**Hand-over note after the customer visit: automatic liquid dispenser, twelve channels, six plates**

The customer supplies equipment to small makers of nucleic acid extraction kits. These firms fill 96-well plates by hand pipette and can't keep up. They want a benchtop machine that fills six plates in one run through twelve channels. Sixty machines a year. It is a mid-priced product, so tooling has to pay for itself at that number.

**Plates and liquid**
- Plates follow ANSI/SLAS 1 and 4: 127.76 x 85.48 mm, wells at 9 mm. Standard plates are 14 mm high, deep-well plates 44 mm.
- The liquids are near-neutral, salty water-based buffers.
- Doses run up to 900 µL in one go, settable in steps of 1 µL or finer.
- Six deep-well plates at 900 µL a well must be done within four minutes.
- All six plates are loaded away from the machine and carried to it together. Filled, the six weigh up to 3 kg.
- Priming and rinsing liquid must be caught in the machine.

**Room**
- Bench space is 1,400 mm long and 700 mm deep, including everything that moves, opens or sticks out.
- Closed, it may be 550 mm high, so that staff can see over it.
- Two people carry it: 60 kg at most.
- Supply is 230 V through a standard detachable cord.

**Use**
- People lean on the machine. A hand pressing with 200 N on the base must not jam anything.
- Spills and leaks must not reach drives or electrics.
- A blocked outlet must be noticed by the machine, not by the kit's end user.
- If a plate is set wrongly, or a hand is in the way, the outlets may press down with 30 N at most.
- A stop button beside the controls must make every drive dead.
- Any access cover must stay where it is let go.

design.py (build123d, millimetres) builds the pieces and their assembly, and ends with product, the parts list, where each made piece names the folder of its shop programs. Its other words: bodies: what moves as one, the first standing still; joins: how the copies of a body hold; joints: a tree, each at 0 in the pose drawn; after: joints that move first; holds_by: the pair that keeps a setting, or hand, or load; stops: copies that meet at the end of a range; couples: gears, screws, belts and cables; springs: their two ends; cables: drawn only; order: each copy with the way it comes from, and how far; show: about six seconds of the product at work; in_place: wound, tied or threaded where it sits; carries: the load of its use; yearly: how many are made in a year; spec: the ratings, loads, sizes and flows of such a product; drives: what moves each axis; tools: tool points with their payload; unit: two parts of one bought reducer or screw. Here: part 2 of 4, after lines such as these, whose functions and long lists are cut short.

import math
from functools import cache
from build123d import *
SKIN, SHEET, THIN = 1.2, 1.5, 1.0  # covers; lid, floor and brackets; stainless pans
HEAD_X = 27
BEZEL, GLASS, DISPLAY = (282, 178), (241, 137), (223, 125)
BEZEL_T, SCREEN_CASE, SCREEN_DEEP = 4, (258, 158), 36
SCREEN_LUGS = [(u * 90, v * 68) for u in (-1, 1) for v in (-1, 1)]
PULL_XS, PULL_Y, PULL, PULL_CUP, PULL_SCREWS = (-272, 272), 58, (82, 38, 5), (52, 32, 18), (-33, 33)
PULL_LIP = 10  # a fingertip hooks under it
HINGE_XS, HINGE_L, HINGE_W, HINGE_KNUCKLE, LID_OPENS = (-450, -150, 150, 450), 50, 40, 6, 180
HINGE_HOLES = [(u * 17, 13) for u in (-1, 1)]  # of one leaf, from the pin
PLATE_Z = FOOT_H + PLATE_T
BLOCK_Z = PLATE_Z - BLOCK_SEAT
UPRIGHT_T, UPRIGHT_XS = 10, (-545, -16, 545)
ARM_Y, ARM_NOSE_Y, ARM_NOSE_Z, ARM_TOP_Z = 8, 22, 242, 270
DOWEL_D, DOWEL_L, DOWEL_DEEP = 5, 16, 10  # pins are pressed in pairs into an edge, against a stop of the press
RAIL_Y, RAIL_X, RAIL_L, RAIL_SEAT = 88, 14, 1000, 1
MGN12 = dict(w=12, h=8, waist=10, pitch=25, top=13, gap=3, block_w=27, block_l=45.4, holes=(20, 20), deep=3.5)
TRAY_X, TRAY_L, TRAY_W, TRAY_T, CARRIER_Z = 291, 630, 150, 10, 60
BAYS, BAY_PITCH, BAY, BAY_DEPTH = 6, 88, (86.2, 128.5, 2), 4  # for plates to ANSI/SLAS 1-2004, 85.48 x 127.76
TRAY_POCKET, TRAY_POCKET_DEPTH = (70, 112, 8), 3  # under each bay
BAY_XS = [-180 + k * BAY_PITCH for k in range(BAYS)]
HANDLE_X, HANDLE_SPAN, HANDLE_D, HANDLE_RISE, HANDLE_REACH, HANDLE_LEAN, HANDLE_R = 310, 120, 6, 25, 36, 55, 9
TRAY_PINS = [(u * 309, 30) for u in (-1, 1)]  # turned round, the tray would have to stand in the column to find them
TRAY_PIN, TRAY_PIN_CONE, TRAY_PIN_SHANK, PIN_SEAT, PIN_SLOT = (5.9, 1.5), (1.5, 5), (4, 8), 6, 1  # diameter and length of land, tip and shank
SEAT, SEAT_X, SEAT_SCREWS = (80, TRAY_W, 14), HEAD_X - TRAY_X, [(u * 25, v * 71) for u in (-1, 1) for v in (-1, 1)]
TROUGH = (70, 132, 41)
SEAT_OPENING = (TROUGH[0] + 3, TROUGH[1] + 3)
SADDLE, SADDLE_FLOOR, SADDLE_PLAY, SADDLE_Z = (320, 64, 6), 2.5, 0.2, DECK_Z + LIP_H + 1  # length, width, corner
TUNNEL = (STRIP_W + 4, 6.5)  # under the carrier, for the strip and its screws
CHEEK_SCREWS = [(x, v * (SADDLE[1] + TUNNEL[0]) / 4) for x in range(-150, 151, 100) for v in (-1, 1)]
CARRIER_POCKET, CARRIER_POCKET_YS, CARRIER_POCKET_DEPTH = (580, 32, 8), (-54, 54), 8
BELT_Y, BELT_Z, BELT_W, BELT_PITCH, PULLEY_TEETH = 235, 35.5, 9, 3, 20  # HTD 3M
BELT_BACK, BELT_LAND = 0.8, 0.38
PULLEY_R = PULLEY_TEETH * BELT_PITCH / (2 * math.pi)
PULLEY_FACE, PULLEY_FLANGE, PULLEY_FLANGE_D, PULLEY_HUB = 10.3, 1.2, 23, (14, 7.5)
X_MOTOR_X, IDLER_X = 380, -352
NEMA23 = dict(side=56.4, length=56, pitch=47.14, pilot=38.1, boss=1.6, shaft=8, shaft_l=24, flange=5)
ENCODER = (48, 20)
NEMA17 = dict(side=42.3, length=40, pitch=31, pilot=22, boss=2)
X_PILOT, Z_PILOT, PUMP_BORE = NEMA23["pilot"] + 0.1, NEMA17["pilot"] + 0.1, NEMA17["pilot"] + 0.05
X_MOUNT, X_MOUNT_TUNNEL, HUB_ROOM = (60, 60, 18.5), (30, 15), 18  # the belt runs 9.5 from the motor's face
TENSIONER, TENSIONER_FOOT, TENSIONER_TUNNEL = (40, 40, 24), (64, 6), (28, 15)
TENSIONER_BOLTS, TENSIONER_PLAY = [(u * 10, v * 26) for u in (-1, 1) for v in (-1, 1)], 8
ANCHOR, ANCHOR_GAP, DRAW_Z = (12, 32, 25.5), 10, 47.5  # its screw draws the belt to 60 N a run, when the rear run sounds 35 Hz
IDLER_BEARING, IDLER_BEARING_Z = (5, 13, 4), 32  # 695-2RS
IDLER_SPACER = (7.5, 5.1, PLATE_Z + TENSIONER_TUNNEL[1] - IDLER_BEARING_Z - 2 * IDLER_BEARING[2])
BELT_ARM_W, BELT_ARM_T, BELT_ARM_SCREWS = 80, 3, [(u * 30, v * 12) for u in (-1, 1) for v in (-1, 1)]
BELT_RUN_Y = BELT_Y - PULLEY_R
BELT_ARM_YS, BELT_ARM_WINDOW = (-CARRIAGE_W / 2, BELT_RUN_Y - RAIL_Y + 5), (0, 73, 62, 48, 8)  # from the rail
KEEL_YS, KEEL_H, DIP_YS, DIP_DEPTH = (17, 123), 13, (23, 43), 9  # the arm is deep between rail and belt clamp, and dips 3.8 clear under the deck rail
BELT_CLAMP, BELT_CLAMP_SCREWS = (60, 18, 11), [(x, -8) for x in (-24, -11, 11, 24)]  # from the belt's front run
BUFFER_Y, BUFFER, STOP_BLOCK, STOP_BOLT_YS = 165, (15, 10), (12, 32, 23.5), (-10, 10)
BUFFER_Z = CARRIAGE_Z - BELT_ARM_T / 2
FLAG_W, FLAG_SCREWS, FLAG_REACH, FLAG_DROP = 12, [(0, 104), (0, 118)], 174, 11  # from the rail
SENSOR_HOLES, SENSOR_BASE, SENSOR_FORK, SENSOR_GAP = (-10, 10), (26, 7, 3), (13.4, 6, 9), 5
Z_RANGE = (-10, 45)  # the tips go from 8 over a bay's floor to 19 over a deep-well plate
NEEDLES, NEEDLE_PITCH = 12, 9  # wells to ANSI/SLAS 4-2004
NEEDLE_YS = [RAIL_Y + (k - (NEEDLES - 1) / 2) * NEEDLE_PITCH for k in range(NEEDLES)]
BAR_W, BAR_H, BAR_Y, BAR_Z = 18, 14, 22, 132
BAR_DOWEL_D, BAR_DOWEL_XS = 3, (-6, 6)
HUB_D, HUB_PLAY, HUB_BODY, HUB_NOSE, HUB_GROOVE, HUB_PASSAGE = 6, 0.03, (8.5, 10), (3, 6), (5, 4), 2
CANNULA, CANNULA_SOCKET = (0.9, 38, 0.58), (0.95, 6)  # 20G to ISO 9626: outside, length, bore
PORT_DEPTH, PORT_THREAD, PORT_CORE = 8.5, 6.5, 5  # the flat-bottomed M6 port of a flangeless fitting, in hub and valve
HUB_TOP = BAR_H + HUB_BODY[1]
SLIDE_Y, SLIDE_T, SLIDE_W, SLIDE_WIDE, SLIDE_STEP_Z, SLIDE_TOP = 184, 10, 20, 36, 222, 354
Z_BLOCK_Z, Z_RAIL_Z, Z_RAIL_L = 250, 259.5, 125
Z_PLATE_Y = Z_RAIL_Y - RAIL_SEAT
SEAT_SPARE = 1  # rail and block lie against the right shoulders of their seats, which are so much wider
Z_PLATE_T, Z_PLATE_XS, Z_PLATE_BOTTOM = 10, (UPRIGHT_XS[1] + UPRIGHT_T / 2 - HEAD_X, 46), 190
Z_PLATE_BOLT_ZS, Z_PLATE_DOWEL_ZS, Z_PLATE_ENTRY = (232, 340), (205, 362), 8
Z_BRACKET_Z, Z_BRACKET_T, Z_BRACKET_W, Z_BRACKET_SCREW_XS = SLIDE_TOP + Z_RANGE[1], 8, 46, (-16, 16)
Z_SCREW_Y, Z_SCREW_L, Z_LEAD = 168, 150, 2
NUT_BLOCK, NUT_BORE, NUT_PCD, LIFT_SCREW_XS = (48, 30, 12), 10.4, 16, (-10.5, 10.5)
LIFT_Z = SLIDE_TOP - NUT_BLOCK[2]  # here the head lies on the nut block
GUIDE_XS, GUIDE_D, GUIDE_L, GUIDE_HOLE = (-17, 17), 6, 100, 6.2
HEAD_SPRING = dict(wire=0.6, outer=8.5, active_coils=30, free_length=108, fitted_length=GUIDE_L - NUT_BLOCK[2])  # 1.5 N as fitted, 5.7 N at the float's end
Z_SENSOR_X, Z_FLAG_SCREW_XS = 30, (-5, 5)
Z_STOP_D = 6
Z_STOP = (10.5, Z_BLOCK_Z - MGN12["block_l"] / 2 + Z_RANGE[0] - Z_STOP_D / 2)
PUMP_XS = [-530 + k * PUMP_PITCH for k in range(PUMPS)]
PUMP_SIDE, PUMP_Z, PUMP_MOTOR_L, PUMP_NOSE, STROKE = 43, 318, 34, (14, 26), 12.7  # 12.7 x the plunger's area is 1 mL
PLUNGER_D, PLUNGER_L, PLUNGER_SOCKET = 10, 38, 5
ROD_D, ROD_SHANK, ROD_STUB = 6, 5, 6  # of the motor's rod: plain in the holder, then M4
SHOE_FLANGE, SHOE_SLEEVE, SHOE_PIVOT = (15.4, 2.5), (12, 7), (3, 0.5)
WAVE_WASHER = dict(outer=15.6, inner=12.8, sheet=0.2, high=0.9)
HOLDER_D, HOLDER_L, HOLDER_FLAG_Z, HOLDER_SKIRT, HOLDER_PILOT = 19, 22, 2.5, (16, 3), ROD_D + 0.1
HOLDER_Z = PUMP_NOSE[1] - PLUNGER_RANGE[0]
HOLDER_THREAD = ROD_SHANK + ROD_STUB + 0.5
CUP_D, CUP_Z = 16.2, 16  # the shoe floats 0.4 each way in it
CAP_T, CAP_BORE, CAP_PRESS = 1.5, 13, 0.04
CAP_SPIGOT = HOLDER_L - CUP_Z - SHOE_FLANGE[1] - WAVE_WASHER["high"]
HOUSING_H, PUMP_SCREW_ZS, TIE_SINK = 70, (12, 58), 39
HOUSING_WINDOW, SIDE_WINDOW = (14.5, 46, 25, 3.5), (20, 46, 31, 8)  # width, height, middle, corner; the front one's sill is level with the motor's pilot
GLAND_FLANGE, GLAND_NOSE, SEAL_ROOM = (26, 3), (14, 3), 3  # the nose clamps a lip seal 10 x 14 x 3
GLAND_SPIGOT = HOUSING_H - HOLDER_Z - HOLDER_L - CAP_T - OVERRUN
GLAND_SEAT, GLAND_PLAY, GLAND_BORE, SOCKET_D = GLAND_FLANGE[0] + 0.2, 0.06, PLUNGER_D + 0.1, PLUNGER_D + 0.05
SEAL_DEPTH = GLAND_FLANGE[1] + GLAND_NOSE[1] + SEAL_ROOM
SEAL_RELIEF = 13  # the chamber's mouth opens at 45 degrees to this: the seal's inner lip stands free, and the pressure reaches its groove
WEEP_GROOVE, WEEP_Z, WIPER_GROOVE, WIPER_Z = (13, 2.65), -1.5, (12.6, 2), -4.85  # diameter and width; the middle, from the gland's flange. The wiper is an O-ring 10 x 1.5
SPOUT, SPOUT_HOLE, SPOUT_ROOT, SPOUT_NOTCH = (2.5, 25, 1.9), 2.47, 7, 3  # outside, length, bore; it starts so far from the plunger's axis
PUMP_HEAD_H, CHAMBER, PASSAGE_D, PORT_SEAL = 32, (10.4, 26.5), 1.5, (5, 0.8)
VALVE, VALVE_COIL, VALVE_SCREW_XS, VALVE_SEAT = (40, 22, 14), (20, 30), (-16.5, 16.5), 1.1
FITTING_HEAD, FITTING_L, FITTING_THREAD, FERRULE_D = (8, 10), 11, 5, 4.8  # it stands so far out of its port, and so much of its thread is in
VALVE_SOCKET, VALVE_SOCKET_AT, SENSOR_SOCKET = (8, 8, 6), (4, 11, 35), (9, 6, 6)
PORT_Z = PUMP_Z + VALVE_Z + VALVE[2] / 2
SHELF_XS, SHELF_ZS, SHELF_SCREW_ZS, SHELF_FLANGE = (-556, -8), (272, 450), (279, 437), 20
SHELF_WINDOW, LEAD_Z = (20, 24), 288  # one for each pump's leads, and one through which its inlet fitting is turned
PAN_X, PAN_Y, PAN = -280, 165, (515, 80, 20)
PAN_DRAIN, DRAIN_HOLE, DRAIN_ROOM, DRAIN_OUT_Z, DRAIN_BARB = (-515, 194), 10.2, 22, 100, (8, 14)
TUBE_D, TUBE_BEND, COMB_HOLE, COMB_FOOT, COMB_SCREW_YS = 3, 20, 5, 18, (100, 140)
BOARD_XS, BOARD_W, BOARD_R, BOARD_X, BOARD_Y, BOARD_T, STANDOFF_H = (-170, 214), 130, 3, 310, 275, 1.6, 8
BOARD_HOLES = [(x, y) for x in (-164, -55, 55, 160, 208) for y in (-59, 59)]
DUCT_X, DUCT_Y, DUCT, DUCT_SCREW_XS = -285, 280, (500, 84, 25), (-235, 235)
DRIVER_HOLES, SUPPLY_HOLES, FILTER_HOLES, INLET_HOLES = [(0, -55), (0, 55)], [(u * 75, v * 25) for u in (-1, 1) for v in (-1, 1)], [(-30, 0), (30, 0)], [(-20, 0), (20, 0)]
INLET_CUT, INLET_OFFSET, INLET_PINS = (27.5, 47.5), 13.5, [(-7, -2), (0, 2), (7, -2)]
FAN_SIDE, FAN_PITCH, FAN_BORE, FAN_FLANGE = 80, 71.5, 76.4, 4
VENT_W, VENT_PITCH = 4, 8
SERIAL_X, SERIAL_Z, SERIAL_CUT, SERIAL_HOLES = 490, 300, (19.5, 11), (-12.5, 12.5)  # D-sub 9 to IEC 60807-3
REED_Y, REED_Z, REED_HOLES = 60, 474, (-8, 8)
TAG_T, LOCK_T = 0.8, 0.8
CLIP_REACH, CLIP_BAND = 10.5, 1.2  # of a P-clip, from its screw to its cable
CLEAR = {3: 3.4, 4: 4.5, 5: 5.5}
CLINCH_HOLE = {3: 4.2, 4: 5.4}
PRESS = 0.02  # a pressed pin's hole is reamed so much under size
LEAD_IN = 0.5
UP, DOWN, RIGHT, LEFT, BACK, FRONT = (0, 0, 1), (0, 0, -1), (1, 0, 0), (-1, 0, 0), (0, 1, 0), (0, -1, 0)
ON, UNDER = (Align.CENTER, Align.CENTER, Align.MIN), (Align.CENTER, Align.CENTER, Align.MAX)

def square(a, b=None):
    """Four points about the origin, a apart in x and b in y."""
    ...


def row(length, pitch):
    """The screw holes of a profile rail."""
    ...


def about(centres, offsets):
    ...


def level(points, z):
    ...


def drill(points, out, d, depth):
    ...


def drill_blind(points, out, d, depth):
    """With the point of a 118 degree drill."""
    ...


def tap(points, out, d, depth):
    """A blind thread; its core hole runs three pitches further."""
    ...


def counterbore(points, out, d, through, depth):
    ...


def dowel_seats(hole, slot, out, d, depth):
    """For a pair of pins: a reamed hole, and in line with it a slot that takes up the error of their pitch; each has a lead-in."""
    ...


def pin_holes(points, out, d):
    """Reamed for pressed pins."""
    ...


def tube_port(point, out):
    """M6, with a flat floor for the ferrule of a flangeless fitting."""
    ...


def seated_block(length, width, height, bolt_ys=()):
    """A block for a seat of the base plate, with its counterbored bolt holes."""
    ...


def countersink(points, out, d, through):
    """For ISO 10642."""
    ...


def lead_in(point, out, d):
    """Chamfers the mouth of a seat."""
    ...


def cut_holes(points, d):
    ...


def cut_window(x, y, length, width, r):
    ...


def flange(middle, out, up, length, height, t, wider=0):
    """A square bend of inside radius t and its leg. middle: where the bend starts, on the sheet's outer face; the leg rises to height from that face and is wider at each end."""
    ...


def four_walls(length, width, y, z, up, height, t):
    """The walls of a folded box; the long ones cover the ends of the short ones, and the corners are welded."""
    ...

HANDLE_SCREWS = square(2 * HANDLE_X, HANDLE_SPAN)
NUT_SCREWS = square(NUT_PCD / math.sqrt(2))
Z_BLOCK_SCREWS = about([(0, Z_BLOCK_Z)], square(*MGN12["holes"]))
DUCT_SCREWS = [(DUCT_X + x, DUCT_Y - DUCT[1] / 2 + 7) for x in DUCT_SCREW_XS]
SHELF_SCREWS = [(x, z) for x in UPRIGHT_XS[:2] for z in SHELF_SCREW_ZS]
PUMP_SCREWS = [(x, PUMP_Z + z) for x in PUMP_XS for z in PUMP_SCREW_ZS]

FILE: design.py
def make_belt_arm():
    # Reaches from the carriage, under the deck rail, to the belt under the column, and meets the buffers
    with BuildPart() as arm:
        with BuildSketch():
            with Locations((0, sum(BELT_ARM_YS) / 2)):
                RectangleRounded(BELT_ARM_W, BELT_ARM_YS[1] - BELT_ARM_YS[0], 4)
            cut_holes(BELT_ARM_SCREWS, CLEAR[4])
            cut_holes(about([(0, BELT_RUN_Y - RAIL_Y)], BELT_CLAMP_SCREWS), CLEAR[3])
        extrude(amount=-BELT_ARM_T)
        for (front, back), depth, mode in ((KEEL_YS, KEEL_H, Mode.ADD), (DIP_YS, DIP_DEPTH, Mode.SUBTRACT)):
            with Locations((0, (front + back) / 2, 0)):
                Box(BELT_ARM_W, back - front, depth, align=UNDER, mode=mode)
        with BuildSketch():
            with Locations(BELT_ARM_WINDOW[:2]):
                RectangleRounded(*BELT_ARM_WINDOW[2:])
        extrude(amount=-KEEL_H, mode=Mode.SUBTRACT)
        tap(level(FLAG_SCREWS, 0), UP, 3, 8)
    return arm.part


def make_x_flag():
    # Reaches from the belt arm over the belt
    root = FLAG_SCREWS[0][1] - FLAG_W / 2
    with BuildPart() as flag:
        with BuildSketch():
            with Locations((0, root)):
                Rectangle(FLAG_W, FLAG_REACH - root - 1.5 * SHEET, align=(Align.CENTER, Align.MIN))
            cut_holes(FLAG_SCREWS, CLEAR[3])
        extrude(amount=SHEET)
        add(flange((0, FLAG_REACH - 1.5 * SHEET, SHEET), BACK, DOWN, FLAG_W, FLAG_DROP, SHEET))
    return flag.part


def make_x_motor_mount():
    # A bridge over the belt; the motor's screws go through it into the base plate
    with BuildPart() as mount:
        add(seated_block(*X_MOUNT))
        Box(X_MOUNT[0], *X_MOUNT_TUNNEL, align=ON, mode=Mode.SUBTRACT)
        drill([(0, 0, X_MOUNT[2])], UP, X_PILOT, X_MOUNT[2] - X_MOUNT_TUNNEL[1])  # NEMA 23
        lead_in((0, 0, X_MOUNT[2]), UP, X_PILOT)
        drill(level(square(NEMA23["pitch"]), X_MOUNT[2]), UP, CLEAR[4], X_MOUNT[2])
    return mount.part


def make_tensioner():
    # The idler hangs under its roof; it slides on its slotted feet, whose screws are set from above
    with BuildPart() as block:
        with BuildSketch():
            Rectangle(TENSIONER[0], TENSIONER_FOOT[0])
            with Locations(*TENSIONER_BOLTS):
                SlotCenterToCenter(TENSIONER_PLAY, CLEAR[4], mode=Mode.SUBTRACT)
        extrude(amount=TENSIONER_FOOT[1])
        Box(*TENSIONER, align=ON)
        Box(TENSIONER[0], *TENSIONER_TUNNEL, align=ON, mode=Mode.SUBTRACT)
        drill([(0, 0, TENSIONER[2])], UP, 5, TENSIONER[2])
        tap([(-TENSIONER[0] / 2, 0, DRAW_Z - PLATE_Z)], LEFT, 4, 12.5)
    return block.part


def make_tensioner_anchor():
    # The draw screw bears on it
    with BuildPart() as anchor:
        add(seated_block(*ANCHOR, STOP_BOLT_YS))
        drill([(ANCHOR[0] / 2, 0, DRAW_Z - BLOCK_Z)], RIGHT, CLEAR[4], ANCHOR[0])
    return anchor.part


def make_idler_spacer():
    # Bears on the inner ring only
    with BuildPart() as spacer:
        Cylinder(IDLER_SPACER[0] / 2, IDLER_SPACER[2], align=ON)
        Hole(IDLER_SPACER[1] / 2)
    return spacer.part


def make_stop_block():
    with BuildPart() as block:
        add(seated_block(*STOP_BLOCK, STOP_BOLT_YS))
        drill([(STOP_BLOCK[0] / 2, 0, BUFFER_Z - BLOCK_Z)], RIGHT, 4, STOP_BLOCK[0])
    return block.part


def make_carrier():
    with BuildPart() as carrier:
        with BuildSketch():
            RectangleRounded(TRAY_L, TRAY_W, 3)
        extrude(amount=TRAY_T)
        Box(TRAY_L, *TUNNEL, align=ON, mode=Mode.SUBTRACT)
        with BuildSketch():
            RectangleRounded(SADDLE[0] + SADDLE_PLAY, SADDLE[1] + SADDLE_PLAY, SADDLE[2])
        extrude(amount=TUNNEL[1], mode=Mode.SUBTRACT)
        with BuildSketch():
            RectangleRounded(SADDLE[0] + SADDLE_PLAY + 2 * LEAD_IN, SADDLE[1] + SADDLE_PLAY + 2 * LEAD_IN, SADDLE[2] + LEAD_IN)
        extrude(amount=LEAD_IN, taper=45, mode=Mode.SUBTRACT)
        with BuildSketch():
            with Locations(*[(0, y) for y in CARRIER_POCKET_YS]):
                RectangleRounded(*CARRIER_POCKET)
        extrude(amount=CARRIER_POCKET_DEPTH, mode=Mode.SUBTRACT)
        countersink(level(CHEEK_SCREWS, TRAY_T), UP, 3, TRAY_T)
        drill(level(TRAY_PINS, TRAY_T), UP, TRAY_PIN_SHANK[0] - PRESS, TRAY_T)
    return carrier.part


def make_tray():
    with BuildPart() as tray:
        with BuildSketch():
            RectangleRounded(TRAY_L, TRAY_W, 3)
            with Locations(TRAY_PINS[0]):
                SlotCenterToCenter(PIN_SLOT, PIN_SEAT, mode=Mode.SUBTRACT)
            cut_holes(TRAY_PINS[1:], PIN_SEAT)
        extrude(amount=TRAY_T)
        chamfer([e for w in tray.faces().sort_by(Axis.Z)[0].inner_wires() for e in w.edges()], LEAD_IN)
        with BuildSketch(Plane.XY.offset(TRAY_T)):
            with Locations(*[(x, 0) for x in BAY_XS]):
                RectangleRounded(*BAY)
        extrude(amount=-BAY_DEPTH, mode=Mode.SUBTRACT)
        chamfer([e for w in tray.faces().sort_by(Axis.Z)[-1].inner_wires() if w.length > BAY[0] for e in w.edges()], LEAD_IN)
        with BuildSketch():
            with Locations(*[(x, 0) for x in BAY_XS]):
                RectangleRounded(*TRAY_POCKET)
        extrude(amount=TRAY_POCKET_DEPTH, mode=Mode.SUBTRACT)
        counterbore(level(HANDLE_SCREWS + about([(SEAT_X, 0)], SEAT_SCREWS), 0), DOWN, 3, TRAY_T, 4)
    return tray.part


def make_handle():
    """A loop of rod that leans outward, over the tray's end."""
    out, up = HANDLE_REACH * math.sin(math.radians(HANDLE_LEAN)), HANDLE_RISE + HANDLE_REACH * math.cos(math.radians(HANDLE_LEAN))
    half = [(0, -HANDLE_SPAN / 2, 0), (0, -HANDLE_SPAN / 2, HANDLE_RISE), (out, -HANDLE_SPAN / 2, up)]
    with BuildPart() as handle:
        with BuildLine() as path:
            FilletPolyline(*half, *[(x, -y, z) for x, y, z in half[::-1]], radius=HANDLE_R)
        with BuildSketch():
            with Locations(half[0]):
                Circle(HANDLE_D / 2)
        sweep(path=path.wire())
        tap([(0, v * HANDLE_SPAN / 2, 0) for v in (-1, 1)], DOWN, 3, 8)
    return handle.part


def make_trough_seat():
    with BuildPart() as seat:
        with BuildSketch():
            RectangleRounded(*SEAT[:2], 2)
            RectangleRounded(*SEAT_OPENING, 3, mode=Mode.SUBTRACT)
        extrude(amount=SEAT[2])
        tap(level(SEAT_SCREWS, 0), DOWN, 3, 8)
    return seat.part


def make_trough():
    """Takes what is primed and rinsed; it lifts out to be emptied."""
    length = TROUGH[1] - 2 * THIN
    with BuildPart() as trough:
        Box(TROUGH[0] - 4 * THIN, length, THIN, align=ON)
        add([flange((u * (TROUGH[0] / 2 - 2 * THIN), 0, 0), (u, 0, 0), UP, length, TROUGH[2], THIN) for u in (-1, 1)])
    return trough.part


def make_trough_end():
    with BuildPart() as end:
        with BuildSketch(Plane.XZ) as outline:
            Rectangle(TROUGH[0], TROUGH[2], align=(Align.CENTER, Align.MIN))
            fillet(outline.vertices().group_by(Axis.Y)[0], 2 * THIN)
        extrude(amount=THIN / 2, both=True)
    return end.part


# ================================================================ Z axis and head
def make_z_plate():
    # Dowelled to the middle upright
    height = Z_BRACKET_Z - Z_PLATE_BOTTOM
    with BuildPart() as plate:
        with Locations((Z_PLATE_XS[0], 0, Z_PLATE_BOTTOM)):
            Box(Z_PLATE_XS[1] - Z_PLATE_XS[0], Z_PLATE_T, height, align=Align.MIN)
        with Locations((-SEAT_SPARE / 2, RAIL_SEAT / 2, Z_PLATE_BOTTOM)):
            Box(MGN12["w"] + SEAT_SPARE, RAIL_SEAT, height, align=ON, mode=Mode.SUBTRACT)
        drill([(0, 0, Z_RAIL_Z + z) for z in row(Z_RAIL_L, MGN12["pitch"])] + [(Z_SENSOR_X + x, 0, Z_BLOCK_Z + Z_RANGE[1]) for x in SENSOR_HOLES], FRONT, 3, Z_PLATE_T)
        drill([(Z_STOP[0], 0, Z_STOP[1])], FRONT, Z_STOP_D - PRESS, Z_PLATE_T)
        tap([(Z_PLATE_XS[0], Z_PLATE_T / 2, z) for z in Z_PLATE_BOLT_ZS], LEFT, 5, 12)
        pin_holes([(Z_PLATE_XS[0], Z_PLATE_T / 2, z) for z in Z_PLATE_DOWEL_ZS], LEFT, DOWEL_D)
        tap([(x, Z_PLATE_T / 2, Z_BRACKET_Z) for x in Z_BRACKET_SCREW_XS], UP, 4, 10)
    return plate.part


def make_z_motor_bracket():
    reach = Z_PLATE_Y + Z_PLATE_T - Z_SCREW_Y
    with BuildPart() as bracket:
        with BuildSketch():
            with Locations((0, (reach - Z_BRACKET_W / 2) / 2)):
                RectangleRounded(Z_BRACKET_W, reach + Z_BRACKET_W / 2, 3)
            cut_holes([(0, 0)], Z_PILOT)  # NEMA 17
            cut_holes([(x, reach - Z_PLATE_T / 2) for x in Z_BRACKET_SCREW_XS], CLEAR[4])
        extrude(amount=Z_BRACKET_T)
        lead_in((0, 0, Z_BRACKET_T), UP, Z_PILOT)
        counterbore(level(square(NEMA17["pitch"]), 0), DOWN, 3, Z_BRACKET_T, 4)
    return bracket.part


def make_head_upright():
    with BuildPart() as slide:
        with BuildSketch(Plane.XZ) as outline:
            with Locations((0, BAR_Z)):
                Rectangle(SLIDE_W, SLIDE_TOP - BAR_Z, align=(Align.CENTER, Align.MIN))
            with Locations((0, SLIDE_STEP_Z)):
                Rectangle(SLIDE_WIDE, SLIDE_TOP - SLIDE_STEP_Z, align=(Align.CENTER, Align.MIN))
            fillet(outline.vertices().group_by(Axis.Y)[1].sort_by(Axis.X)[1:3], 4)
            cut_holes([(0, BAR_Z + BAR_H / 2)], CLEAR[5])
            cut_holes([(x, LIFT_Z + NUT_BLOCK[2] / 2) for x in LIFT_SCREW_XS], 4)
            cut_holes([(x, Z_BLOCK_Z) for x in Z_FLAG_SCREW_XS], 3)
        extrude(amount=-SLIDE_T - RAIL_SEAT)
        with Locations((-SEAT_SPARE / 2, SLIDE_T + RAIL_SEAT / 2, BAR_Z)):
            Box(MGN12["block_w"] + SEAT_SPARE, RAIL_SEAT, SLIDE_TOP - BAR_Z, align=ON, mode=Mode.SUBTRACT)
        counterbore([(x, 0, z) for x, z in Z_BLOCK_SCREWS], FRONT, 3, SLIDE_T, 5)
        dowel_seats(*[(x, 0, BAR_Z + BAR_H / 2) for x in BAR_DOWEL_XS], FRONT, BAR_DOWEL_D, SLIDE_T)
    return slide.part


def make_nut_block():
    # Carries the head, but can leave it behind on the way down; it slides on the two guide screws
    with BuildPart() as block:
        with BuildSketch():
            RectangleRounded(*NUT_BLOCK[:2], 2)
            cut_holes([(0, 0)], NUT_BORE)
            cut_holes(NUT_SCREWS, 3)
            cut_holes([(x, 0) for x in GUIDE_XS], GUIDE_HOLE)
        extrude(amount=NUT_BLOCK[2])
    return block.part


def make_lift_block():
    # Screwed to the head's upright; it lies on the nut block, and the lead screw passes free
    reach = SLIDE_Y - Z_SCREW_Y
    with BuildPart() as block:
        with BuildSketch():
            RectangleRounded(NUT_BLOCK[0], 2 * reach, 2)
            cut_holes([(0, 0)], NUT_BORE)
            cut_holes([(x, 0) for x in GUIDE_XS], 5)
        extrude(amount=NUT_BLOCK[2])
        drill([(x, reach, NUT_BLOCK[2] / 2) for x in LIFT_SCREW_XS], BACK, CLEAR[4], 2 * reach)
    return block.part


def make_head_spring():
    # Holds the head down on the nut block
    with BuildPart() as spring:
        Cylinder(HEAD_SPRING["outer"] / 2, HEAD_SPRING["fitted_length"], align=ON)
        Hole(HEAD_SPRING["outer"] / 2 - HEAD_SPRING["wire"])
    return spring.part


def make_z_flag():
    with BuildPart() as flag:
        with BuildSketch(Plane.XZ):
            with Locations((-10, 0)):
                Rectangle(Z_SENSOR_X + 10 - 1.5 * SHEET, FLAG_W, align=(Align.MIN, Align.CENTER))
            cut_holes([(x, 0) for x in Z_FLAG_SCREW_XS], CLEAR[3])
        extrude(amount=SHEET)
        add(flange((Z_SENSOR_X - 1.5 * SHEET, -SHEET, 0), RIGHT, BACK, FLAG_W, Z_PLATE_Y - SLIDE_Y - 3, SHEET))
    return flag.part


def make_needle_bar():
    with BuildPart() as bar:
        with Locations((0, (BAR_Y + SLIDE_Y) / 2, 0)):
            Box(BAR_W, SLIDE_Y - BAR_Y, BAR_H, align=ON)
        drill([(0, y, BAR_H) for y in NEEDLE_YS], UP, HUB_D, BAR_H)
        for y in NEEDLE_YS:
            lead_in((0, y, BAR_H), UP, HUB_D)
        drill([(BAR_W / 2, y, BAR_H / 2) for y in NEEDLE_YS], RIGHT, 3, BAR_W / 2)  # a set screw for each hub
        tap([(0, SLIDE_Y, BAR_H / 2)], BACK, 5, 12)
        pin_holes([(x, SLIDE_Y, BAR_H / 2) for x in BAR_DOWEL_XS], BACK, BAR_DOWEL_D)
    return bar.part


@cache
def make_needle_hub():
    """Stands on the bar, clamped by a set screw in its groove. The tube's fitting screws into its top; the cannula is bonded in its nose, set to length in a gauge."""
    shank = HUB_D - HUB_PLAY
    with BuildPart() as hub:
        Cone(HUB_NOSE[0] / 2, shank / 2, HUB_NOSE[1], align=UNDER)
        Cylinder(shank / 2, BAR_H, align=ON)
        with Locations((0, 0, BAR_H / 2)):
            Cylinder(HUB_D, HUB_GROOVE[1], mode=Mode.SUBTRACT)
            Cylinder(HUB_GROOVE[0] / 2, HUB_GROOVE[1])
        with Locations((0, 0, BAR_H)):
            Cylinder(HUB_BODY[0] / 2, HUB_BODY[1], align=ON)
        tube_port((0, 0, HUB_TOP), UP)
        drill_blind([(0, 0, HUB_TOP)], UP, HUB_PASSAGE, HUB_TOP + HUB_NOSE[1] - CANNULA_SOCKET[1] - 0.3)
        Hole(CANNULA_SOCKET[0] / 2)
    return hub.part


# ================================================================ pumps
def make_pump_shelf():
    middle, height = sum(SHELF_ZS) / 2, SHELF_ZS[1] - SHELF_ZS[0]
    with BuildPart() as shelf:
        with BuildSketch(Plane.XZ):
            with Locations((sum(SHELF_XS) / 2, middle)):
                RectangleRounded(SHELF_XS[1] - SHELF_XS[0], height, 3)
            cut_holes(SHELF_SCREWS + PUMP_SCREWS, CLEAR[4])
            with Locations(*[(x, z) for x in PUMP_XS for z in (LEAD_Z, PORT_Z)]):
                RectangleRounded(*SHELF_WINDOW, 3, mode=Mode.SUBTRACT)
        extrude(amount=SHEET)
        add([flange((sum(UPRIGHT_XS[:2]) / 2, -SHEET, z), out, BACK, UPRIGHT_XS[1] - UPRIGHT_XS[0] - UPRIGHT_T - 8, SHELF_FLANGE, SHEET) for z, out in zip(SHELF_ZS, (DOWN, UP))])
    return shelf.part


def make_drip_pan():
    with BuildPart() as pan:
        Box(PAN[0] - 4 * THIN, PAN[1] - 4 * THIN, THIN, align=ON)
        add(four_walls(*PAN[:2], 0, 0, UP, PAN[2], THIN))
        drill([(PAN_DRAIN[0] - PAN_X, PAN_DRAIN[1] - PAN_Y, THIN)], UP, DRAIN_HOLE, THIN)
    return pan.part


def make_tube_comb():
    """Holds the outlet tubes still; only their last loop follows the head."""
    width, height = NEEDLES * NEEDLE_PITCH + 16, PORT_Z - ARM_TOP_Z + 10
    with BuildPart() as comb:
        with BuildSketch(Plane.YZ):
            with Locations((RAIL_Y, SHEET + height / 2)):
                Rectangle(width, height - 2 * SHEET)
            cut_window(RAIL_Y, height / 2 - 4, width - 36, height - 48, 10)
            cut_holes([(y, PORT_Z - ARM_TOP_Z) for y in NEEDLE_YS], COMB_HOLE)
        extrude(amount=-SHEET)
        add(flange((0, RAIL_Y, 2 * SHEET), DOWN, LEFT, width, COMB_FOOT, SHEET))
        drill([(7 - COMB_FOOT, y, SHEET) for y in COMB_SCREW_YS], UP, CLEAR[4], SHEET)
    return comb.part


def make_pump_housing():
    """The motor is screwed to it metal on metal. The gland's spout leaves through the notch in its top."""
    with BuildPart() as housing:
        with BuildSketch() as outline:
            Rectangle(PUMP_SIDE, PUMP_SIDE)
            chamfer(outline.vertices(), 2)
            cut_holes([(0, 0)], PUMP_BORE)  # centres motor and gland
        extrude(amount=HOUSING_H)
        lead_in((0, 0, 0), DOWN, PUMP_BORE)
        lead_in((0, 0, HOUSING_H), UP, PUMP_BORE)
        with BuildSketch(Plane.XZ):  # the zero sensor looks in at its top
            with Locations((0, HOUSING_WINDOW[2])):
                RectangleRounded(*HOUSING_WINDOW[:2], HOUSING_WINDOW[3])
        extrude(amount=PUMP_SIDE, mode=Mode.SUBTRACT)
        with BuildSketch(Plane.YZ):  # air passes here, and little of the motor's heat reaches the head
            with Locations((0, SIDE_WINDOW[2])):
                RectangleRounded(*SIDE_WINDOW[:2], SIDE_WINDOW[3])
        extrude(amount=PUMP_SIDE, both=True, mode=Mode.SUBTRACT)
        with Locations((0, -PUMP_SIDE / 2, HOUSING_H)):
            Box(SPOUT_NOTCH, PUMP_SIDE, SPOUT_NOTCH, align=UNDER, mode=Mode.SUBTRACT)
        counterbore(level(square(NEMA17["pitch"]), HOUSING_H), UP, 3, HOUSING_H, TIE_SINK)
        tap([(x, 0, HOUSING_H) for x in VALVE_SCREW_XS], UP, 3, 10)
        tap([(x, -PUMP_SIDE / 2, HOLDER_Z + HOLDER_FLAG_Z) for x in SENSOR_HOLES], FRONT, 3, 6)
        drill([(0, PUMP_SIDE / 2, z) for z in PUMP_SCREW_ZS], BACK, 4, PUMP_SIDE / 2)
    return housing.part


def make_pump_head():
    """Clamped between valve and housing over their whole faces; no screw bears on it or is tapped in it."""
    with BuildPart() as head:
        with BuildSketch() as outline:
            Rectangle(PUMP_SIDE, PUMP_SIDE)
            chamfer(outline.vertices(), 2)
        extrude(amount=PUMP_HEAD_H)
        drill([(0, 0, 0)], DOWN, GLAND_SEAT, GLAND_FLANGE[1])
        drill([(0, 0, 0)], DOWN, GLAND_NOSE[0], SEAL_DEPTH)
        lead_in((0, 0, GLAND_FLANGE[1]), DOWN, GLAND_NOSE[0])
        drill([(0, 0, 0)], DOWN, *CHAMBER)
        with Locations((0, 0, SEAL_DEPTH)):
            Cone(SEAL_RELIEF / 2, CHAMBER[0] / 2, (SEAL_RELIEF - CHAMBER[0]) / 2, align=ON, mode=Mode.SUBTRACT)
        drill([(0, 0, PUMP_HEAD_H)], UP, PASSAGE_D, PUMP_HEAD_H - CHAMBER[1])
        drill([(0, 0, PUMP_HEAD_H)], UP, *PORT_SEAL)
        drill([(x, 0, PUMP_HEAD_H) for x in VALVE_SCREW_XS], UP, CLEAR[3], PUMP_HEAD_H)
    return head.part


def make_gland():
    """Guides the plunger, centres the head and clamps the seal. What passes the seal is stopped by the wiper, gathers in the groove above it, and runs off by spout and hose into the drip pan."""
    with BuildPart() as gland:
        Cylinder(NEMA17["pilot"] / 2, GLAND_SPIGOT, align=UNDER)
        Cylinder(GLAND_FLANGE[0] / 2, GLAND_FLANGE[1], align=ON)
        Cylinder((GLAND_NOSE[0] - GLAND_PLAY) / 2, GLAND_FLANGE[1] + GLAND_NOSE[1], align=ON)
        ends = gland.edges().filter_by(GeomType.CIRCLE).sort_by(Axis.Z)
        chamfer([ends[0], ends[-1]], 0.4)
        Hole(GLAND_BORE / 2)
        lead_in((0, 0, -GLAND_SPIGOT), DOWN, GLAND_BORE)
        for (d, width), z in ((WEEP_GROOVE, WEEP_Z), (WIPER_GROOVE, WIPER_Z)):
            with Locations((0, 0, z)):
                Cylinder(d / 2, width, mode=Mode.SUBTRACT)
        drill([(0, -NEMA17["pilot"] / 2, WEEP_Z)], FRONT, SPOUT_HOLE, NEMA17["pilot"] / 2)
    return gland.part


def make_plunger_holder():
    """Turned on the rod until its flag, a set screw, points at the sensor. Its skirt sheds drips clear of the motor's nose."""
    with BuildPart() as holder:
        with Locations((0, 0, -HOLDER_SKIRT[1])):
            Cylinder(HOLDER_D / 2, HOLDER_SKIRT[1] + HOLDER_L, align=ON)
        chamfer(holder.edges().sort_by(Axis.Z)[0], 0.5)
        drill([(0, 0, -HOLDER_SKIRT[1])], DOWN, *HOLDER_SKIRT)
        tap([(0, 0, 0)], DOWN, 4, HOLDER_THREAD)
        drill([(0, 0, 0)], DOWN, HOLDER_PILOT, ROD_SHANK)
        drill([(0, 0, HOLDER_L)], UP, CUP_D, HOLDER_L - CUP_Z)
        drill([(0, -HOLDER_D / 2, HOLDER_FLAG_Z)], FRONT, 3, HOLDER_D / 2)
    return holder.part


def make_plunger_shoe():
    """Bonded to the plunger. It rocks and slides on the holder's floor, so that the gland alone guides the plunger."""
    with BuildPart() as shoe:
        Cone(SHOE_PIVOT[0] / 2, SHOE_FLANGE[0] / 2, SHOE_PIVOT[1], align=ON)
        with Locations((0, 0, SHOE_PIVOT[1])):
            for d, top in (SHOE_FLANGE, SHOE_SLEEVE):
                Cylinder(d / 2, top - SHOE_PIVOT[1], align=ON)
        drill([(0, 0, SHOE_SLEEVE[1])], UP, SOCKET_D, PLUNGER_SOCKET)
        lead_in((0, 0, SHOE_SLEEVE[1]), UP, SOCKET_D)
    return shoe.part


def make_plunger_cap():
    """Pressed into the holder. Its wave washer holds the shoe down with 20 N, more than suction, seal and wiper pull, so the stroke has no play."""
    with BuildPart() as cap:
        Cylinder(HOLDER_D / 2, CAP_T, align=ON)
        Cylinder((CUP_D + CAP_PRESS) / 2, CAP_SPIGOT, align=UNDER)
        chamfer(cap.edges().sort_by(Axis.Z)[0], 0.3)
        Hole(CAP_BORE / 2)
    return cap.part

def make_controller_board():
    with BuildPart() as board:
        with BuildSketch():
            with Locations((sum(BOARD_XS) / 2, 0)):
                RectangleRounded(BOARD_XS[1] - BOARD_XS[0], BOARD_W, BOARD_R)
            cut_holes(BOARD_HOLES, 3.2)
        extrude(amount=BOARD_T)
    return board.part


# ================================================================ bought parts
def hexagon(across, z, height, mode=Mode.ADD):
    with BuildSketch(Plane.XY.offset(z)) as outline:
        RegularPolygon(across / 2, 6, major_radius=False)
    extrude(outline.sketch, amount=height, mode=mode)


def block(x, y, z, length, width, height, mode=Mode.ADD):
    with Locations((x, y, z)):
        Box(length, width, height, align=ON, mode=mode)


def disc(z, d, height, mode=Mode.ADD):
    with Locations((0, 0, z)):
        Cylinder(d / 2, height, align=ON, mode=mode)


@cache
def make_screw(name):
    """Hexagon (ISO4017), socket cap (ISO4762), button (ISO7380) or countersunk (ISO10642) screw."""
    standard, size = name.split()
    d, length = map(int, size[1:].split("x"))
    with BuildPart() as screw:
        Cylinder(d / 2, length, align=UNDER)
        if standard == "ISO4017":
            hexagon({4: 7}[d], 0, 0.7 * d)
        elif standard == "ISO4762":
            top, key = d, {3: 2.5, 4: 3, 5: 4}[d]
            disc(0, {3: 5.5, 4: 7, 5: 8.5}[d], top)
            chamfer(screw.edges().sort_by(Axis.Z)[-1], 0.1 * d)
        elif standard == "ISO7380":
            top, key = 0.55 * d, {3: 2, 4: 2.5, 5: 3}[d]
            disc(0, 1.9 * d, top)
            fillet(screw.edges().sort_by(Axis.Z)[-1], 0.45 * d)
        else:
            top, key = 0, {3: 2, 4: 2.5}[d]
            Cone(d / 2, 1.12 * d, 0.62 * d, align=UNDER)
        if standard != "ISO4017":
            hexagon(key, top, -0.4 * d, Mode.SUBTRACT)
    return screw.part


@cache
def make_nut(d, across, height):
    with BuildPart() as nut:
        hexagon(across, 0, height)
        Hole(d / 2)
    return nut.part


@cache
def make_clinch_nut(d):
    with BuildPart() as nut:
        disc(0, {3: 6.3, 4: 7.9}[d], d / 2)
        disc(-0.9, CLINCH_HOLE[d], 0.9)
        Hole(d / 2)
    return nut.part


@cache
def make_rod(d, length, bore=0):
    """Dowel, stud, standoff, washer, magnet, cannula, spout or plunger."""
    with BuildPart() as rod:
        disc(0, d, length)
        if bore:
            Hole(bore / 2)
    return rod.part


@cache
def make_o_ring(bore, cord):
    with BuildPart() as ring:
        Torus((bore + cord) / 2, cord / 2)
    return ring.part


@cache
def make_lip_seal():
    """Open toward the chamber; the spring in its groove is left out"""
    inner, outer, grip = PLUNGER_D / 2, GLAND_NOSE[0] / 2, 0.2
    with BuildPart() as seal:
        with BuildSketch(Plane.XZ):
            Polygon((inner, 0), (outer, 0), (outer, 1.2), (outer + grip, 2.4), (outer, SEAL_ROOM), (outer - 0.5, SEAL_ROOM), (outer - 0.5, 1.2),
                    (inner + 0.5, 1.2), (inner + 0.5, SEAL_ROOM), (inner, SEAL_ROOM), (inner - grip, 2.4), (inner, 1.2), align=None)
        revolve(axis=Axis.Z)
    return seal.part


@cache
def make_wave_washer():
    wave, turns = (WAVE_WASHER["high"] - WAVE_WASHER["sheet"]) / 2, [math.radians(a) for a in range(0, 360, 10)]
    rims = [Edge.make_spline([(d / 2 * math.cos(a), d / 2 * math.sin(a), wave + wave * math.cos(3 * a)) for a in turns], periodic=True) for d in (WAVE_WASHER["inner"], WAVE_WASHER["outer"])]
    with BuildPart() as washer:
        extrude(Face.make_surface_from_curves(*rims), amount=WAVE_WASHER["sheet"], dir=UP)
    return washer.part


@cache
def make_lock_washer():
    with BuildPart() as washer:
        with BuildSketch():
            Circle(8 / 2)
            cut_holes([(0, 0)], 4.3)
            with PolarLocations(8 / 2, 11):
                Rectangle(2, 0.4, mode=Mode.SUBTRACT)
        extrude(amount=LOCK_T)
    return washer.part


@cache
def make_guide_screw():
    """ISO 7379; its shoulder seats on z = 0."""
    with BuildPart() as screw:
        disc(GUIDE_L, 10, 4.5)
        chamfer(screw.edges().sort_by(Axis.Z)[-1], 0.4)
        hexagon(3, GUIDE_L + 4.5, -2.4, Mode.SUBTRACT)
        disc(0, GUIDE_D, GUIDE_L)
        disc(-2.4, 3.9, 2.4)
        disc(-9.5, 5, 7.1)
    return screw.part


@cache
def make_tray_pin():
    """The cone finds the hole from 2.7 aside, and the short land lets the tray tilt 5 degrees."""
    with BuildPart() as pin:
        disc(-TRAY_PIN_SHANK[1], *TRAY_PIN_SHANK)
        chamfer(pin.edges().sort_by(Axis.Z)[0], 0.4)
        disc(0, *TRAY_PIN)
        with Locations((0, 0, TRAY_PIN[1])):
            Cone(TRAY_PIN[0] / 2, TRAY_PIN_CONE[0] / 2, TRAY_PIN_CONE[1], align=ON)
    return pin.part


@cache
def make_rubber_foot(d, height):
    """The rubber of a foot or buffer; its steel plate lies in its top."""
    with BuildPart() as foot:
        Cone(0.42 * d, d / 2, height, align=UNDER)
        disc(-2, 0.8 * d, 2, Mode.SUBTRACT)
    return foot.part


@cache
def make_foot_stud(d, stud, length):
    with BuildPart() as plate:
        disc(-2, 0.8 * d, 2)
        disc(0, stud, length)
    return plate.part


def rail_section(size, play):
    w, waist, h = size["w"] / 2 + play, size["waist"] / 2 + play, size["h"]
    half = [(w, 0), (w, 0.45 * h), (waist, 0.58 * h), (waist, 0.68 * h), (w, 0.8 * h), (w, h + play)]
    with BuildSketch(Plane.YZ) as section:
        Polygon(*half, *[(-y, z) for y, z in half[::-1]], align=None)
    return section.sketch


def make_rail(size, length):
    with BuildPart() as rail:
        extrude(rail_section(size, 0), amount=length / 2, both=True)
        with Locations(*[(x, 0, size["h"]) for x in row(length, size["pitch"])]):
            CounterBoreHole(3.5 / 2, 6 / 2, 4.5)
    return rail.part


def make_rail_block(size):
    height = size["top"] - size["gap"]
    with BuildPart() as carriage:
        block(0, 0, size["gap"], size["block_l"] - 14, size["block_w"], height)
        block(0, 0, size["gap"], size["block_l"], size["block_w"] - 1, height - 0.6)
        extrude(rail_section(size, 0.05), amount=size["block_l"], both=True, mode=Mode.SUBTRACT)
        drill(level(square(*size["holes"]), size["top"]), UP, 3, size["deep"])
    return carriage.part


def stepper_case(size, length):
    """End caps and laminations behind the flange, with the pilot in front of it."""
    with BuildPart() as case:
        for z, height, corner in ((0, 8, 4), (-8, length - 17, 6), (9 - length, 9, 4)):
            with BuildSketch(Plane.XY.offset(z)) as outline:
                Rectangle(size["side"], size["side"])
                chamfer(outline.vertices(), corner)
            extrude(amount=-height)
        disc(0, size["pilot"], size["boss"])
        block(0, size["side"] / 2 + 3, 1 - length, 16, 6, 7)  # socket for the leads
    return case.part


def make_x_motor():
    back = -NEMA23["length"] - ENCODER[1]
    with BuildPart() as motor:
        add(stepper_case(NEMA23, NEMA23["length"]))
        drill(level(square(NEMA23["pitch"]), 0), UP, 5.1, NEMA23["flange"])
        with Locations(*[(1.1 * x, 1.1 * y, -NEMA23["flange"]) for x, y in square(NEMA23["pitch"])]):
            Box(14.5, 14.5, NEMA23["length"], align=UNDER, mode=Mode.SUBTRACT)
        disc(back, *ENCODER)
        block(0, ENCODER[0] / 2 + 1, back + 6, 14, 8, 7)  # the encoder's socket
        disc(-20, NEMA23["shaft"] + 0.05, 22, Mode.SUBTRACT)
    return motor.part


def make_x_motor_shaft():
    with BuildPart() as shaft:
        disc(-20, NEMA23["shaft"], 20 + NEMA23["shaft_l"])
        block(NEMA23["shaft"] / 2, 0, NEMA23["shaft_l"] - 15, 1, 6, 15, Mode.SUBTRACT)
    return shaft.part


def toothed_wheel():
    """Teeth and flanges of a pulley, about the belt's middle."""
    with BuildPart() as wheel:
        with BuildSketch():
            Circle(PULLEY_R - BELT_LAND)
            with PolarLocations(PULLEY_R - BELT_LAND - 0.3, PULLEY_TEETH):
                Circle(0.95, mode=Mode.SUBTRACT)
        extrude(amount=PULLEY_FACE / 2, both=True)
        disc(PULLEY_FACE / 2, PULLEY_FLANGE_D, PULLEY_FLANGE)
        disc(-PULLEY_FACE / 2 - PULLEY_FLANGE, PULLEY_FLANGE_D, PULLEY_FLANGE)
    return wheel.part


SET_SCREW_Z = PULLEY_FACE / 2 + PULLEY_FLANGE + PULLEY_HUB[1] / 2


def make_pulley():
    with BuildPart() as pulley:
        add(toothed_wheel())
        disc(PULLEY_FACE / 2 + PULLEY_FLANGE, *PULLEY_HUB)
        Hole(NEMA23["shaft"] / 2)
        drill([(PULLEY_HUB[0] / 2, 0, SET_SCREW_Z)], RIGHT, 3, PULLEY_HUB[0] / 2)
        drill([(0, PULLEY_HUB[0] / 2, SET_SCREW_Z)], BACK, 3, PULLEY_HUB[0] / 2)
    return pulley.part


@cache
def make_set_screw(d, length):
    with BuildPart() as screw:
        Cylinder(d / 2, length, align=UNDER)
        hexagon(d / 2, 0, -2, Mode.SUBTRACT)
    return screw.part


def make_idler():
    with BuildPart() as idler:
        add(toothed_wheel())
        Hole(11.5 / 2)
        disc(IDLER_BEARING_Z - BELT_Z - 10, IDLER_BEARING[1] - 0.01, 10 + 2 * IDLER_BEARING[2], Mode.SUBTRACT)
    return idler.part


def make_belt():
    # Cut from the roll, with its two ends in the clamp; it is drawn as a closed band without teeth
    with BuildPart() as belt:
        with BuildSketch():
            SlotCenterToCenter(X_MOTOR_X - IDLER_X, 2 * (PULLEY_R + BELT_BACK))
            SlotCenterToCenter(X_MOTOR_X - IDLER_X, 2 * (PULLEY_R - BELT_LAND), mode=Mode.SUBTRACT)
        extrude(amount=BELT_W / 2, both=True)
    return belt.part


def make_belt_clamp():
    # Both ends of the belt lie in its toothed slot, which the arm closes; the teeth are left plain
    with BuildPart() as clamp:
        block(0, -4, -BELT_CLAMP[2], *BELT_CLAMP)
        block(0, (BELT_LAND - BELT_BACK) / 2, -BELT_W, BELT_CLAMP[0], BELT_BACK + BELT_LAND, BELT_W, Mode.SUBTRACT)
        drill(level(BELT_CLAMP_SCREWS, 0), UP, 3, 8)
    return clamp.part


@cache
def make_slot_sensor():
    with BuildPart() as sensor:
        block(0, 0, 0, *SENSOR_BASE)
        block(0, 0, SENSOR_BASE[2], *SENSOR_FORK)
        block(0, 0, SENSOR_BASE[2], SENSOR_GAP, *SENSOR_FORK[1:], Mode.SUBTRACT)
        drill([(x, 0, SENSOR_BASE[2]) for x in SENSOR_HOLES], UP, 3.2, SENSOR_BASE[2])
    return sensor.part


@cache
def make_pump_sensor():
    with BuildPart() as sensor:
        add(make_slot_sensor())
        block(0, 0, -SENSOR_SOCKET[2], *SENSOR_SOCKET)
    return sensor.part


def make_z_motor():
    with BuildPart() as motor:
        add(stepper_case(NEMA17, NEMA17["length"]))
        drill(level(square(NEMA17["pitch"]), 0), UP, 3, 4.5)
        disc(-20, 8.05, 22, Mode.SUBTRACT)
    return motor.part


def make_z_nut():
    with BuildPart() as nut:
        disc(0, 22, 3.5)
        disc(-11.5, 10.2, 11.5)
        Hole(8 / 2)
        drill(level(NUT_SCREWS, 3.5), UP, 3.5, 3.5)
    return nut.part


@cache
def make_thumb_screw():
    with BuildPart() as screw:
        with BuildSketch(Plane.XY.offset(5)):
            Circle(6)
            with PolarLocations(6.1, 28):
                Circle(0.4, mode=Mode.SUBTRACT)
        extrude(amount=2.5)
        disc(0, 6, 5)
        disc(-6, 3, 6)
    return screw.part


@cache
def make_pump_motor():
    """Captive linear stepper: the rotor is the nut, and a spline in the nose keeps the screw from turning."""
    with BuildPart() as motor:
        add(stepper_case(NEMA17, PUMP_MOTOR_L))
        disc(0, *PUMP_NOSE)
        drill(level(square(NEMA17["pitch"]), 0), UP, 3, 5)
        disc(-30, ROD_D + 0.05, 30 + PUMP_NOSE[1], Mode.SUBTRACT)
    return motor.part


@cache
def make_pump_rod():
    with BuildPart() as rod:
        disc(-15, ROD_D, 15 + HOLDER_Z + ROD_SHANK)
        disc(HOLDER_Z + ROD_SHANK, 4, ROD_STUB)
    return rod.part


@cache
def make_valve():
    """Drawn without current: the pump is open to the needle, at the front, and the bottle's port is shut."""
    with BuildPart() as valve:
        block(0, 0, 0, *VALVE)
        disc(VALVE[2], *VALVE_COIL)
        chamfer(valve.edges().sort_by(Axis.Z)[-1], 1)
        block(*VALVE_SOCKET_AT, *VALVE_SOCKET)
        for v in (-1, 1):
            tube_port((0, v * VALVE[1] / 2, VALVE[2] / 2), (0, v, 0))
            drill([(0, v * VALVE[1] / 2, VALVE[2] / 2)], (0, v, 0), VALVE_SEAT, VALVE[1] / 2 - 0.5 - v)
        disc(0, PASSAGE_D, VALVE[2] / 2 + 1, Mode.SUBTRACT)
        drill([(x, 0, VALVE[2]) for x in VALVE_SCREW_XS], UP, 3.2, VALVE[2])
    return valve.part


@cache
def make_fitting():
    """Its ferrule grips the tube and seals on the port's floor; its head stays clear of the port's face."""
    with BuildPart() as fitting:
        with BuildSketch(Plane.XY.offset(FITTING_L)):
            Circle(FITTING_HEAD[0] / 2)
            with PolarLocations(FITTING_HEAD[0] / 2 + 0.2, 12):
                Circle(0.6, mode=Mode.SUBTRACT)
        extrude(amount=-FITTING_HEAD[1])
        disc(-FITTING_THREAD, 6, FITTING_THREAD + FITTING_L)
        disc(-PORT_DEPTH, FERRULE_D, PORT_DEPTH)
        Hole(TUBE_D / 2)
    return fitting.part


@cache
def make_bulkhead():
    with BuildPart() as union:
        hexagon(12, 0, 8)
        disc(-12, 8, 12)
        Hole(TUBE_D / 2)
    return union.part


def make_drain_fitting(second_barb):
    """Its flange, with a sealing ring under it, lies on z = 0."""
    with BuildPart() as fitting:
        disc(0, 16, 1)
        disc(-8, 10, 8)
        disc(-8 - DRAIN_BARB[1], *DRAIN_BARB)
        if second_barb:
            disc(1, *DRAIN_BARB)
        Hole(6 / 2)
    return fitting.part


def make_screen_case():
    with BuildPart() as case:
        with BuildSketch():
            RectangleRounded(*BEZEL, 1.5)
        extrude(amount=BEZEL_T)
        chamfer(case.faces().sort_by(Axis.Z)[-1].edges(), 0.8)
        with BuildSketch():
            RectangleRounded(*SCREEN_CASE, 3)
        extrude(amount=-SCREEN_DEEP)
        block(0, 0, -2, *GLASS, BEZEL_T + 2, Mode.SUBTRACT)
        drill(level(SCREEN_LUGS, -SCREEN_DEEP), DOWN, 4, 10)
    return case.part


def make_screen_frame():
    with BuildPart() as frame:
        block(0, 0, -2, *GLASS, 4)
        block(0, 0, -2, *DISPLAY, 4, Mode.SUBTRACT)
    return frame.part


def make_screen_display():
    with BuildPart() as display:
        block(0, 0, -2, *DISPLAY, 3)
    return display.part


def make_lid_pull():
    with BuildPart() as pull:
        with BuildSketch():
            RectangleRounded(*PULL[:2], 8)
        extrude(amount=PULL[2])
        fillet(pull.faces().sort_by(Axis.Z)[-1].edges(), 3.5)
        with BuildSketch():
            RectangleRounded(*PULL_CUP[:2], 4)
        extrude(amount=-PULL_CUP[2])
        with BuildSketch(Plane.XY.offset(2 - PULL_CUP[2])):
            RectangleRounded(PULL_CUP[0] - 4, PULL_CUP[1] - 4, 2)
        extrude(amount=PULL_CUP[2] - 2, mode=Mode.SUBTRACT)
        with BuildSketch():
            with Locations((0, PULL_LIP / 2)):
                RectangleRounded(PULL_CUP[0] - 4, PULL_CUP[1] - 4 - PULL_LIP, 2)
        extrude(amount=PULL[2], mode=Mode.SUBTRACT)
        drill([(x, 0, 0) for x in PULL_SCREWS], DOWN, 3, 4.3)
    return pull.part


def make_hinge_leaf(way):
    """About the pin, along x. The fixed leaf (way 1) has the outer knuckles; the other has the middle one."""
    r, middle = HINGE_KNUCKLE / 2, HINGE_L / 2
    with BuildPart() as leaf:
        block(0, way * (HINGE_W / 2 + r + 0.3) / 2, -r, HINGE_L, HINGE_W / 2 - r - 0.3, SHEET)
        for x, length in [(u * (HINGE_L + middle + 0.2) / 4, (HINGE_L - middle - 0.2) / 2) for u in (-1, 1)] if way > 0 else [(0, middle)]:
            block(x, way * r, -r, length, 2 * r, SHEET)
            with Locations(Location((x, 0, 0), (0, 90, 0))):
                Cylinder(r, length)
        with Locations(Location((0, 0, 0), (0, 90, 0))):
            if way > 0:
                Cylinder(1.5, HINGE_L)
            else:
                Cylinder(1.5, HINGE_L, mode=Mode.SUBTRACT)
        drill([(u, way * v, SHEET - r) for u, v in HINGE_HOLES], UP, CLEAR[3], SHEET)
    return leaf.part


def make_reed_switch():
    with BuildPart() as reed:
        block(0, 0, 0, 26, 9, 3)
        block(0, 7, 0, 26, 6, 6)
        drill([(x, 0, 3) for x in REED_HOLES], UP, 3.2, 3)
    return reed.part


@cache
def make_grommet(hole, bore, outside, lip, t):
    with BuildPart() as grommet:
        disc(-t, hole, t)
        disc(0, outside, lip)
        disc(-t - lip, outside, lip)
        Hole(bore / 2)
    return grommet.part


def make_edge_trim(length, width, r, t=SHEET, lip=1):
    """A rubber channel, laid round the rim of a window."""
    with BuildPart() as trim:
        for z, height, over in ((-1, 1, 2), (0, t, 0), (t, lip, 2)):
            with BuildSketch(Plane.XY.offset(z)):
                RectangleRounded(length + 2 * over, width + 2 * over, r + over)
                RectangleRounded(length - 2, width - 2, r - 1, mode=Mode.SUBTRACT)
            extrude(amount=height)
    return trim.part


@cache
def make_p_clip(d):
    with BuildPart() as clip:
        block((CLIP_REACH - 5) / 2, 0, 0, CLIP_REACH + 5, 10, 2 * CLIP_BAND)
        with Locations(Location((CLIP_REACH, 0, d / 2 + CLIP_BAND), (90, 0, 0))):
            Cylinder(d / 2 + CLIP_BAND, 10)
            Cylinder(d / 2, 10, mode=Mode.SUBTRACT)
        drill([(0, 0, 2 * CLIP_BAND)], UP, 4.3, 2 * CLIP_BAND)
    return clip.part


def make_duct():
    with BuildPart() as duct:
        block(0, 0, 0, *DUCT)
        block(0, 0, 1.5, DUCT[0], DUCT[1] - 3, DUCT[2], Mode.SUBTRACT)
        with Locations((0, 0, 8)):
            with GridLocations(20, 1, 24, 1):
                Box(6, DUCT[1], DUCT[2], align=ON, mode=Mode.SUBTRACT)
        drill([(x - DUCT_X, y - DUCT_Y, 1.5) for x, y in DUCT_SCREWS], UP, CLEAR[3], 1.5)
    return duct.part


def make_power_supply():
    with BuildPart() as supply:
        block(0, 0, 0, 215, 115, 30)
        block(99, 0, 8, 17, 111, 22, Mode.SUBTRACT)
        with Locations((-40, 0, 29)):  # its own fan
            Cylinder(29, 1, align=ON, mode=Mode.SUBTRACT)
            Cylinder(14, 1, align=ON)
        drill(level(SUPPLY_HOLES, 0), DOWN, 4, 4)
    return supply.part


def make_supply_terminals():
    with BuildPart() as strip:
        block(98, 0, 8, 13, 88, 12)
        with Locations((98, 0, 17)):
            with GridLocations(1, 9.5, 1, 9):
                Box(13, 8, 3, align=ON, mode=Mode.SUBTRACT)
    return strip.part


def make_x_driver():
    with BuildPart() as driver:
        block(0, 0, 0, 76, 118, 4)
        block(-5, 0, 4, 66, 98, 30)
        block(33, 0, 4, 10, 80, 14)  # plug-in terminals
        drill(level(DRIVER_HOLES, 4), UP, CLEAR[4], 4)
    return driver.part


def make_mains_filter():
    with BuildPart() as mains_filter:
        with BuildSketch():
            SlotOverall(70, 14)
        extrude(amount=1)
        block(0, 0, 0, 46, 40, 18)
        drill(level(FILTER_HOLES, 1), UP, CLEAR[4], 1)
    return mains_filter.part


def make_filter_terminals():
    with BuildPart() as cap:
        block(0, 0, 18, 44, 38, 6)
        block(0, 0, 20, 20, 38, 4, Mode.SUBTRACT)
    return cap.part


def make_inlet():
    """C14 to IEC 60320, with fuse drawer and switch."""
    with BuildPart() as inlet:
        with BuildSketch():
            Rectangle(31, 51.5)
            SlotOverall(50, 12)
        extrude(amount=3)
        block(0, 0, -24, INLET_CUT[0] - 0.4, INLET_CUT[1] - 0.4, 24)
        block(0, -INLET_OFFSET, -14, 24, 16.5, 17, Mode.SUBTRACT)
        for x, y in INLET_PINS:
            block(x, y - INLET_OFFSET, -14, 2, 4, 14)
        block(0, 0.3, 3, 22, 7, 1)
        countersink(level(INLET_HOLES, 3), UP, 3, 3)
    return inlet.part


def make_rocker():
    with BuildPart() as rocker:
        with BuildSketch(Plane.XZ):
            Polygon((-8, 0), (8, 0), (8, 4.5), (0, 2.5), (-8, 2), align=None)
        extrude(amount=5, both=True)
    return rocker.part


def make_fan_frame():
    with BuildPart() as frame:
        with BuildSketch(Plane.XY, Plane.XY.offset(25 - FAN_FLANGE)):
            RectangleRounded(FAN_SIDE, FAN_SIDE, 4)
            cut_holes(square(FAN_PITCH), 4.3)
        extrude(amount=FAN_FLANGE)
        disc(0, FAN_SIDE - 1, 25)
        Hole(FAN_BORE / 2)
        disc(0, 35, 3)
        block(0, 0, 0, FAN_BORE + 1, 4, 3)
        block(0, 0, 0, 4, FAN_BORE + 1, 3)
        disc(3, 3, 16)
    return frame.part


def make_fan_rotor():
    with BuildPart() as rotor:
        disc(3.5, 35, 20)
        with PolarLocations(25, 7):
            with Locations(Location((0, 0, 13.5), (40, 0, 0))):
                Box(22, 18, 1.2)
        disc(3, 3.05, 16, Mode.SUBTRACT)
    return rotor.part


def make_fan_filter():
    """The mat behind its snap-on grille is left out"""
    with BuildPart() as guard:
        with BuildSketch():
            RectangleRounded(FAN_SIDE + 3, FAN_SIDE + 3, 4)
            cut_holes(square(FAN_PITCH), 4.3)
        extrude(amount=FAN_FLANGE)
        disc(0, FAN_SIDE + 2, 10)
        disc(0, FAN_BORE, 8.5, Mode.SUBTRACT)
        with BuildSketch():
            with GridLocations(VENT_PITCH, 1, 9, 1):
                Rectangle(VENT_PITCH - 2, FAN_BORE)
            Circle(FAN_BORE / 2, mode=Mode.INTERSECT)
        extrude(amount=10, mode=Mode.SUBTRACT)
    return guard.part


def make_stop_body():
    with BuildPart() as body:
        disc(0, 29.5, 11)
        disc(-16, 22, 16)
        block(0, 0, -47, 15, 15, 31)
        disc(0, 14.1, 11, Mode.SUBTRACT)
    return body.part


def make_stop_head():
    with BuildPart() as head:
        disc(20, 40, 19)
        fillet(head.edges().sort_by(Axis.Z)[-1], 9)
        disc(5, 14, 15)
    return head.part


def make_serial_socket():
    with BuildPart() as socket:
        block(0, 0, -4, 31, 12.5, 4)
        block(0, 0, -12, 19, 10, 8)
        with BuildSketch():
            RectangleRounded(17, 8.5, 2.5)
        extrude(amount=6)
        drill([(x, 0, 0) for x in SERIAL_HOLES], UP, 3, 4)
    return socket.part


@cache
def make_ring_terminal():
    with BuildPart() as terminal:
        disc(0, 8, TAG_T)
        block(5, 0, 0, 6, 4, TAG_T)
        block(12, 0, 0, 10, 4, 3.5)
        Hole(4.3 / 2)
    return terminal.part


def make_cord_socket():
    """C13 to IEC 60320."""
    with BuildPart() as socket:
        block(0, 0, -14, 24, 16.5, 17)
        block(0, 0, 3, 28, 18, 28)
        with Locations((0, 0, 31)):
            Cone(7, 4.5, 16, align=ON)
        for x, y in INLET_PINS:
            block(x, y, -14, 1.96, 4, 14, Mode.SUBTRACT)  # its contacts spring onto the pins
    return socket.part


def make_mains_plug():
    with BuildPart() as plug:
        block(0, 0, 0, 32, 34, 28)
        with Locations(Location((16, 0, 14), (0, 90, 0))):
            Cone(7, 4.5, 16, align=ON)
        for y, z in ((-7, 6), (7, 6), (0, 16)):
            block(-25, y, z, 18, 1.5, 6.4)
    return plug.part


# ================================================================ where each copy stands
def aimed(point, out, x_dir):
    return Location(Plane(origin=point, x_dir=x_dir, z_dir=out))


def across(points, y):
    return [(x, y, z) for x, z in points]


def on_tray(points, z):
    return level(about([(TRAY_X, RAIL_Y)], points), z)


def on_head(points, y):
    return [(HEAD_X + x, y, z) for x, z in points]
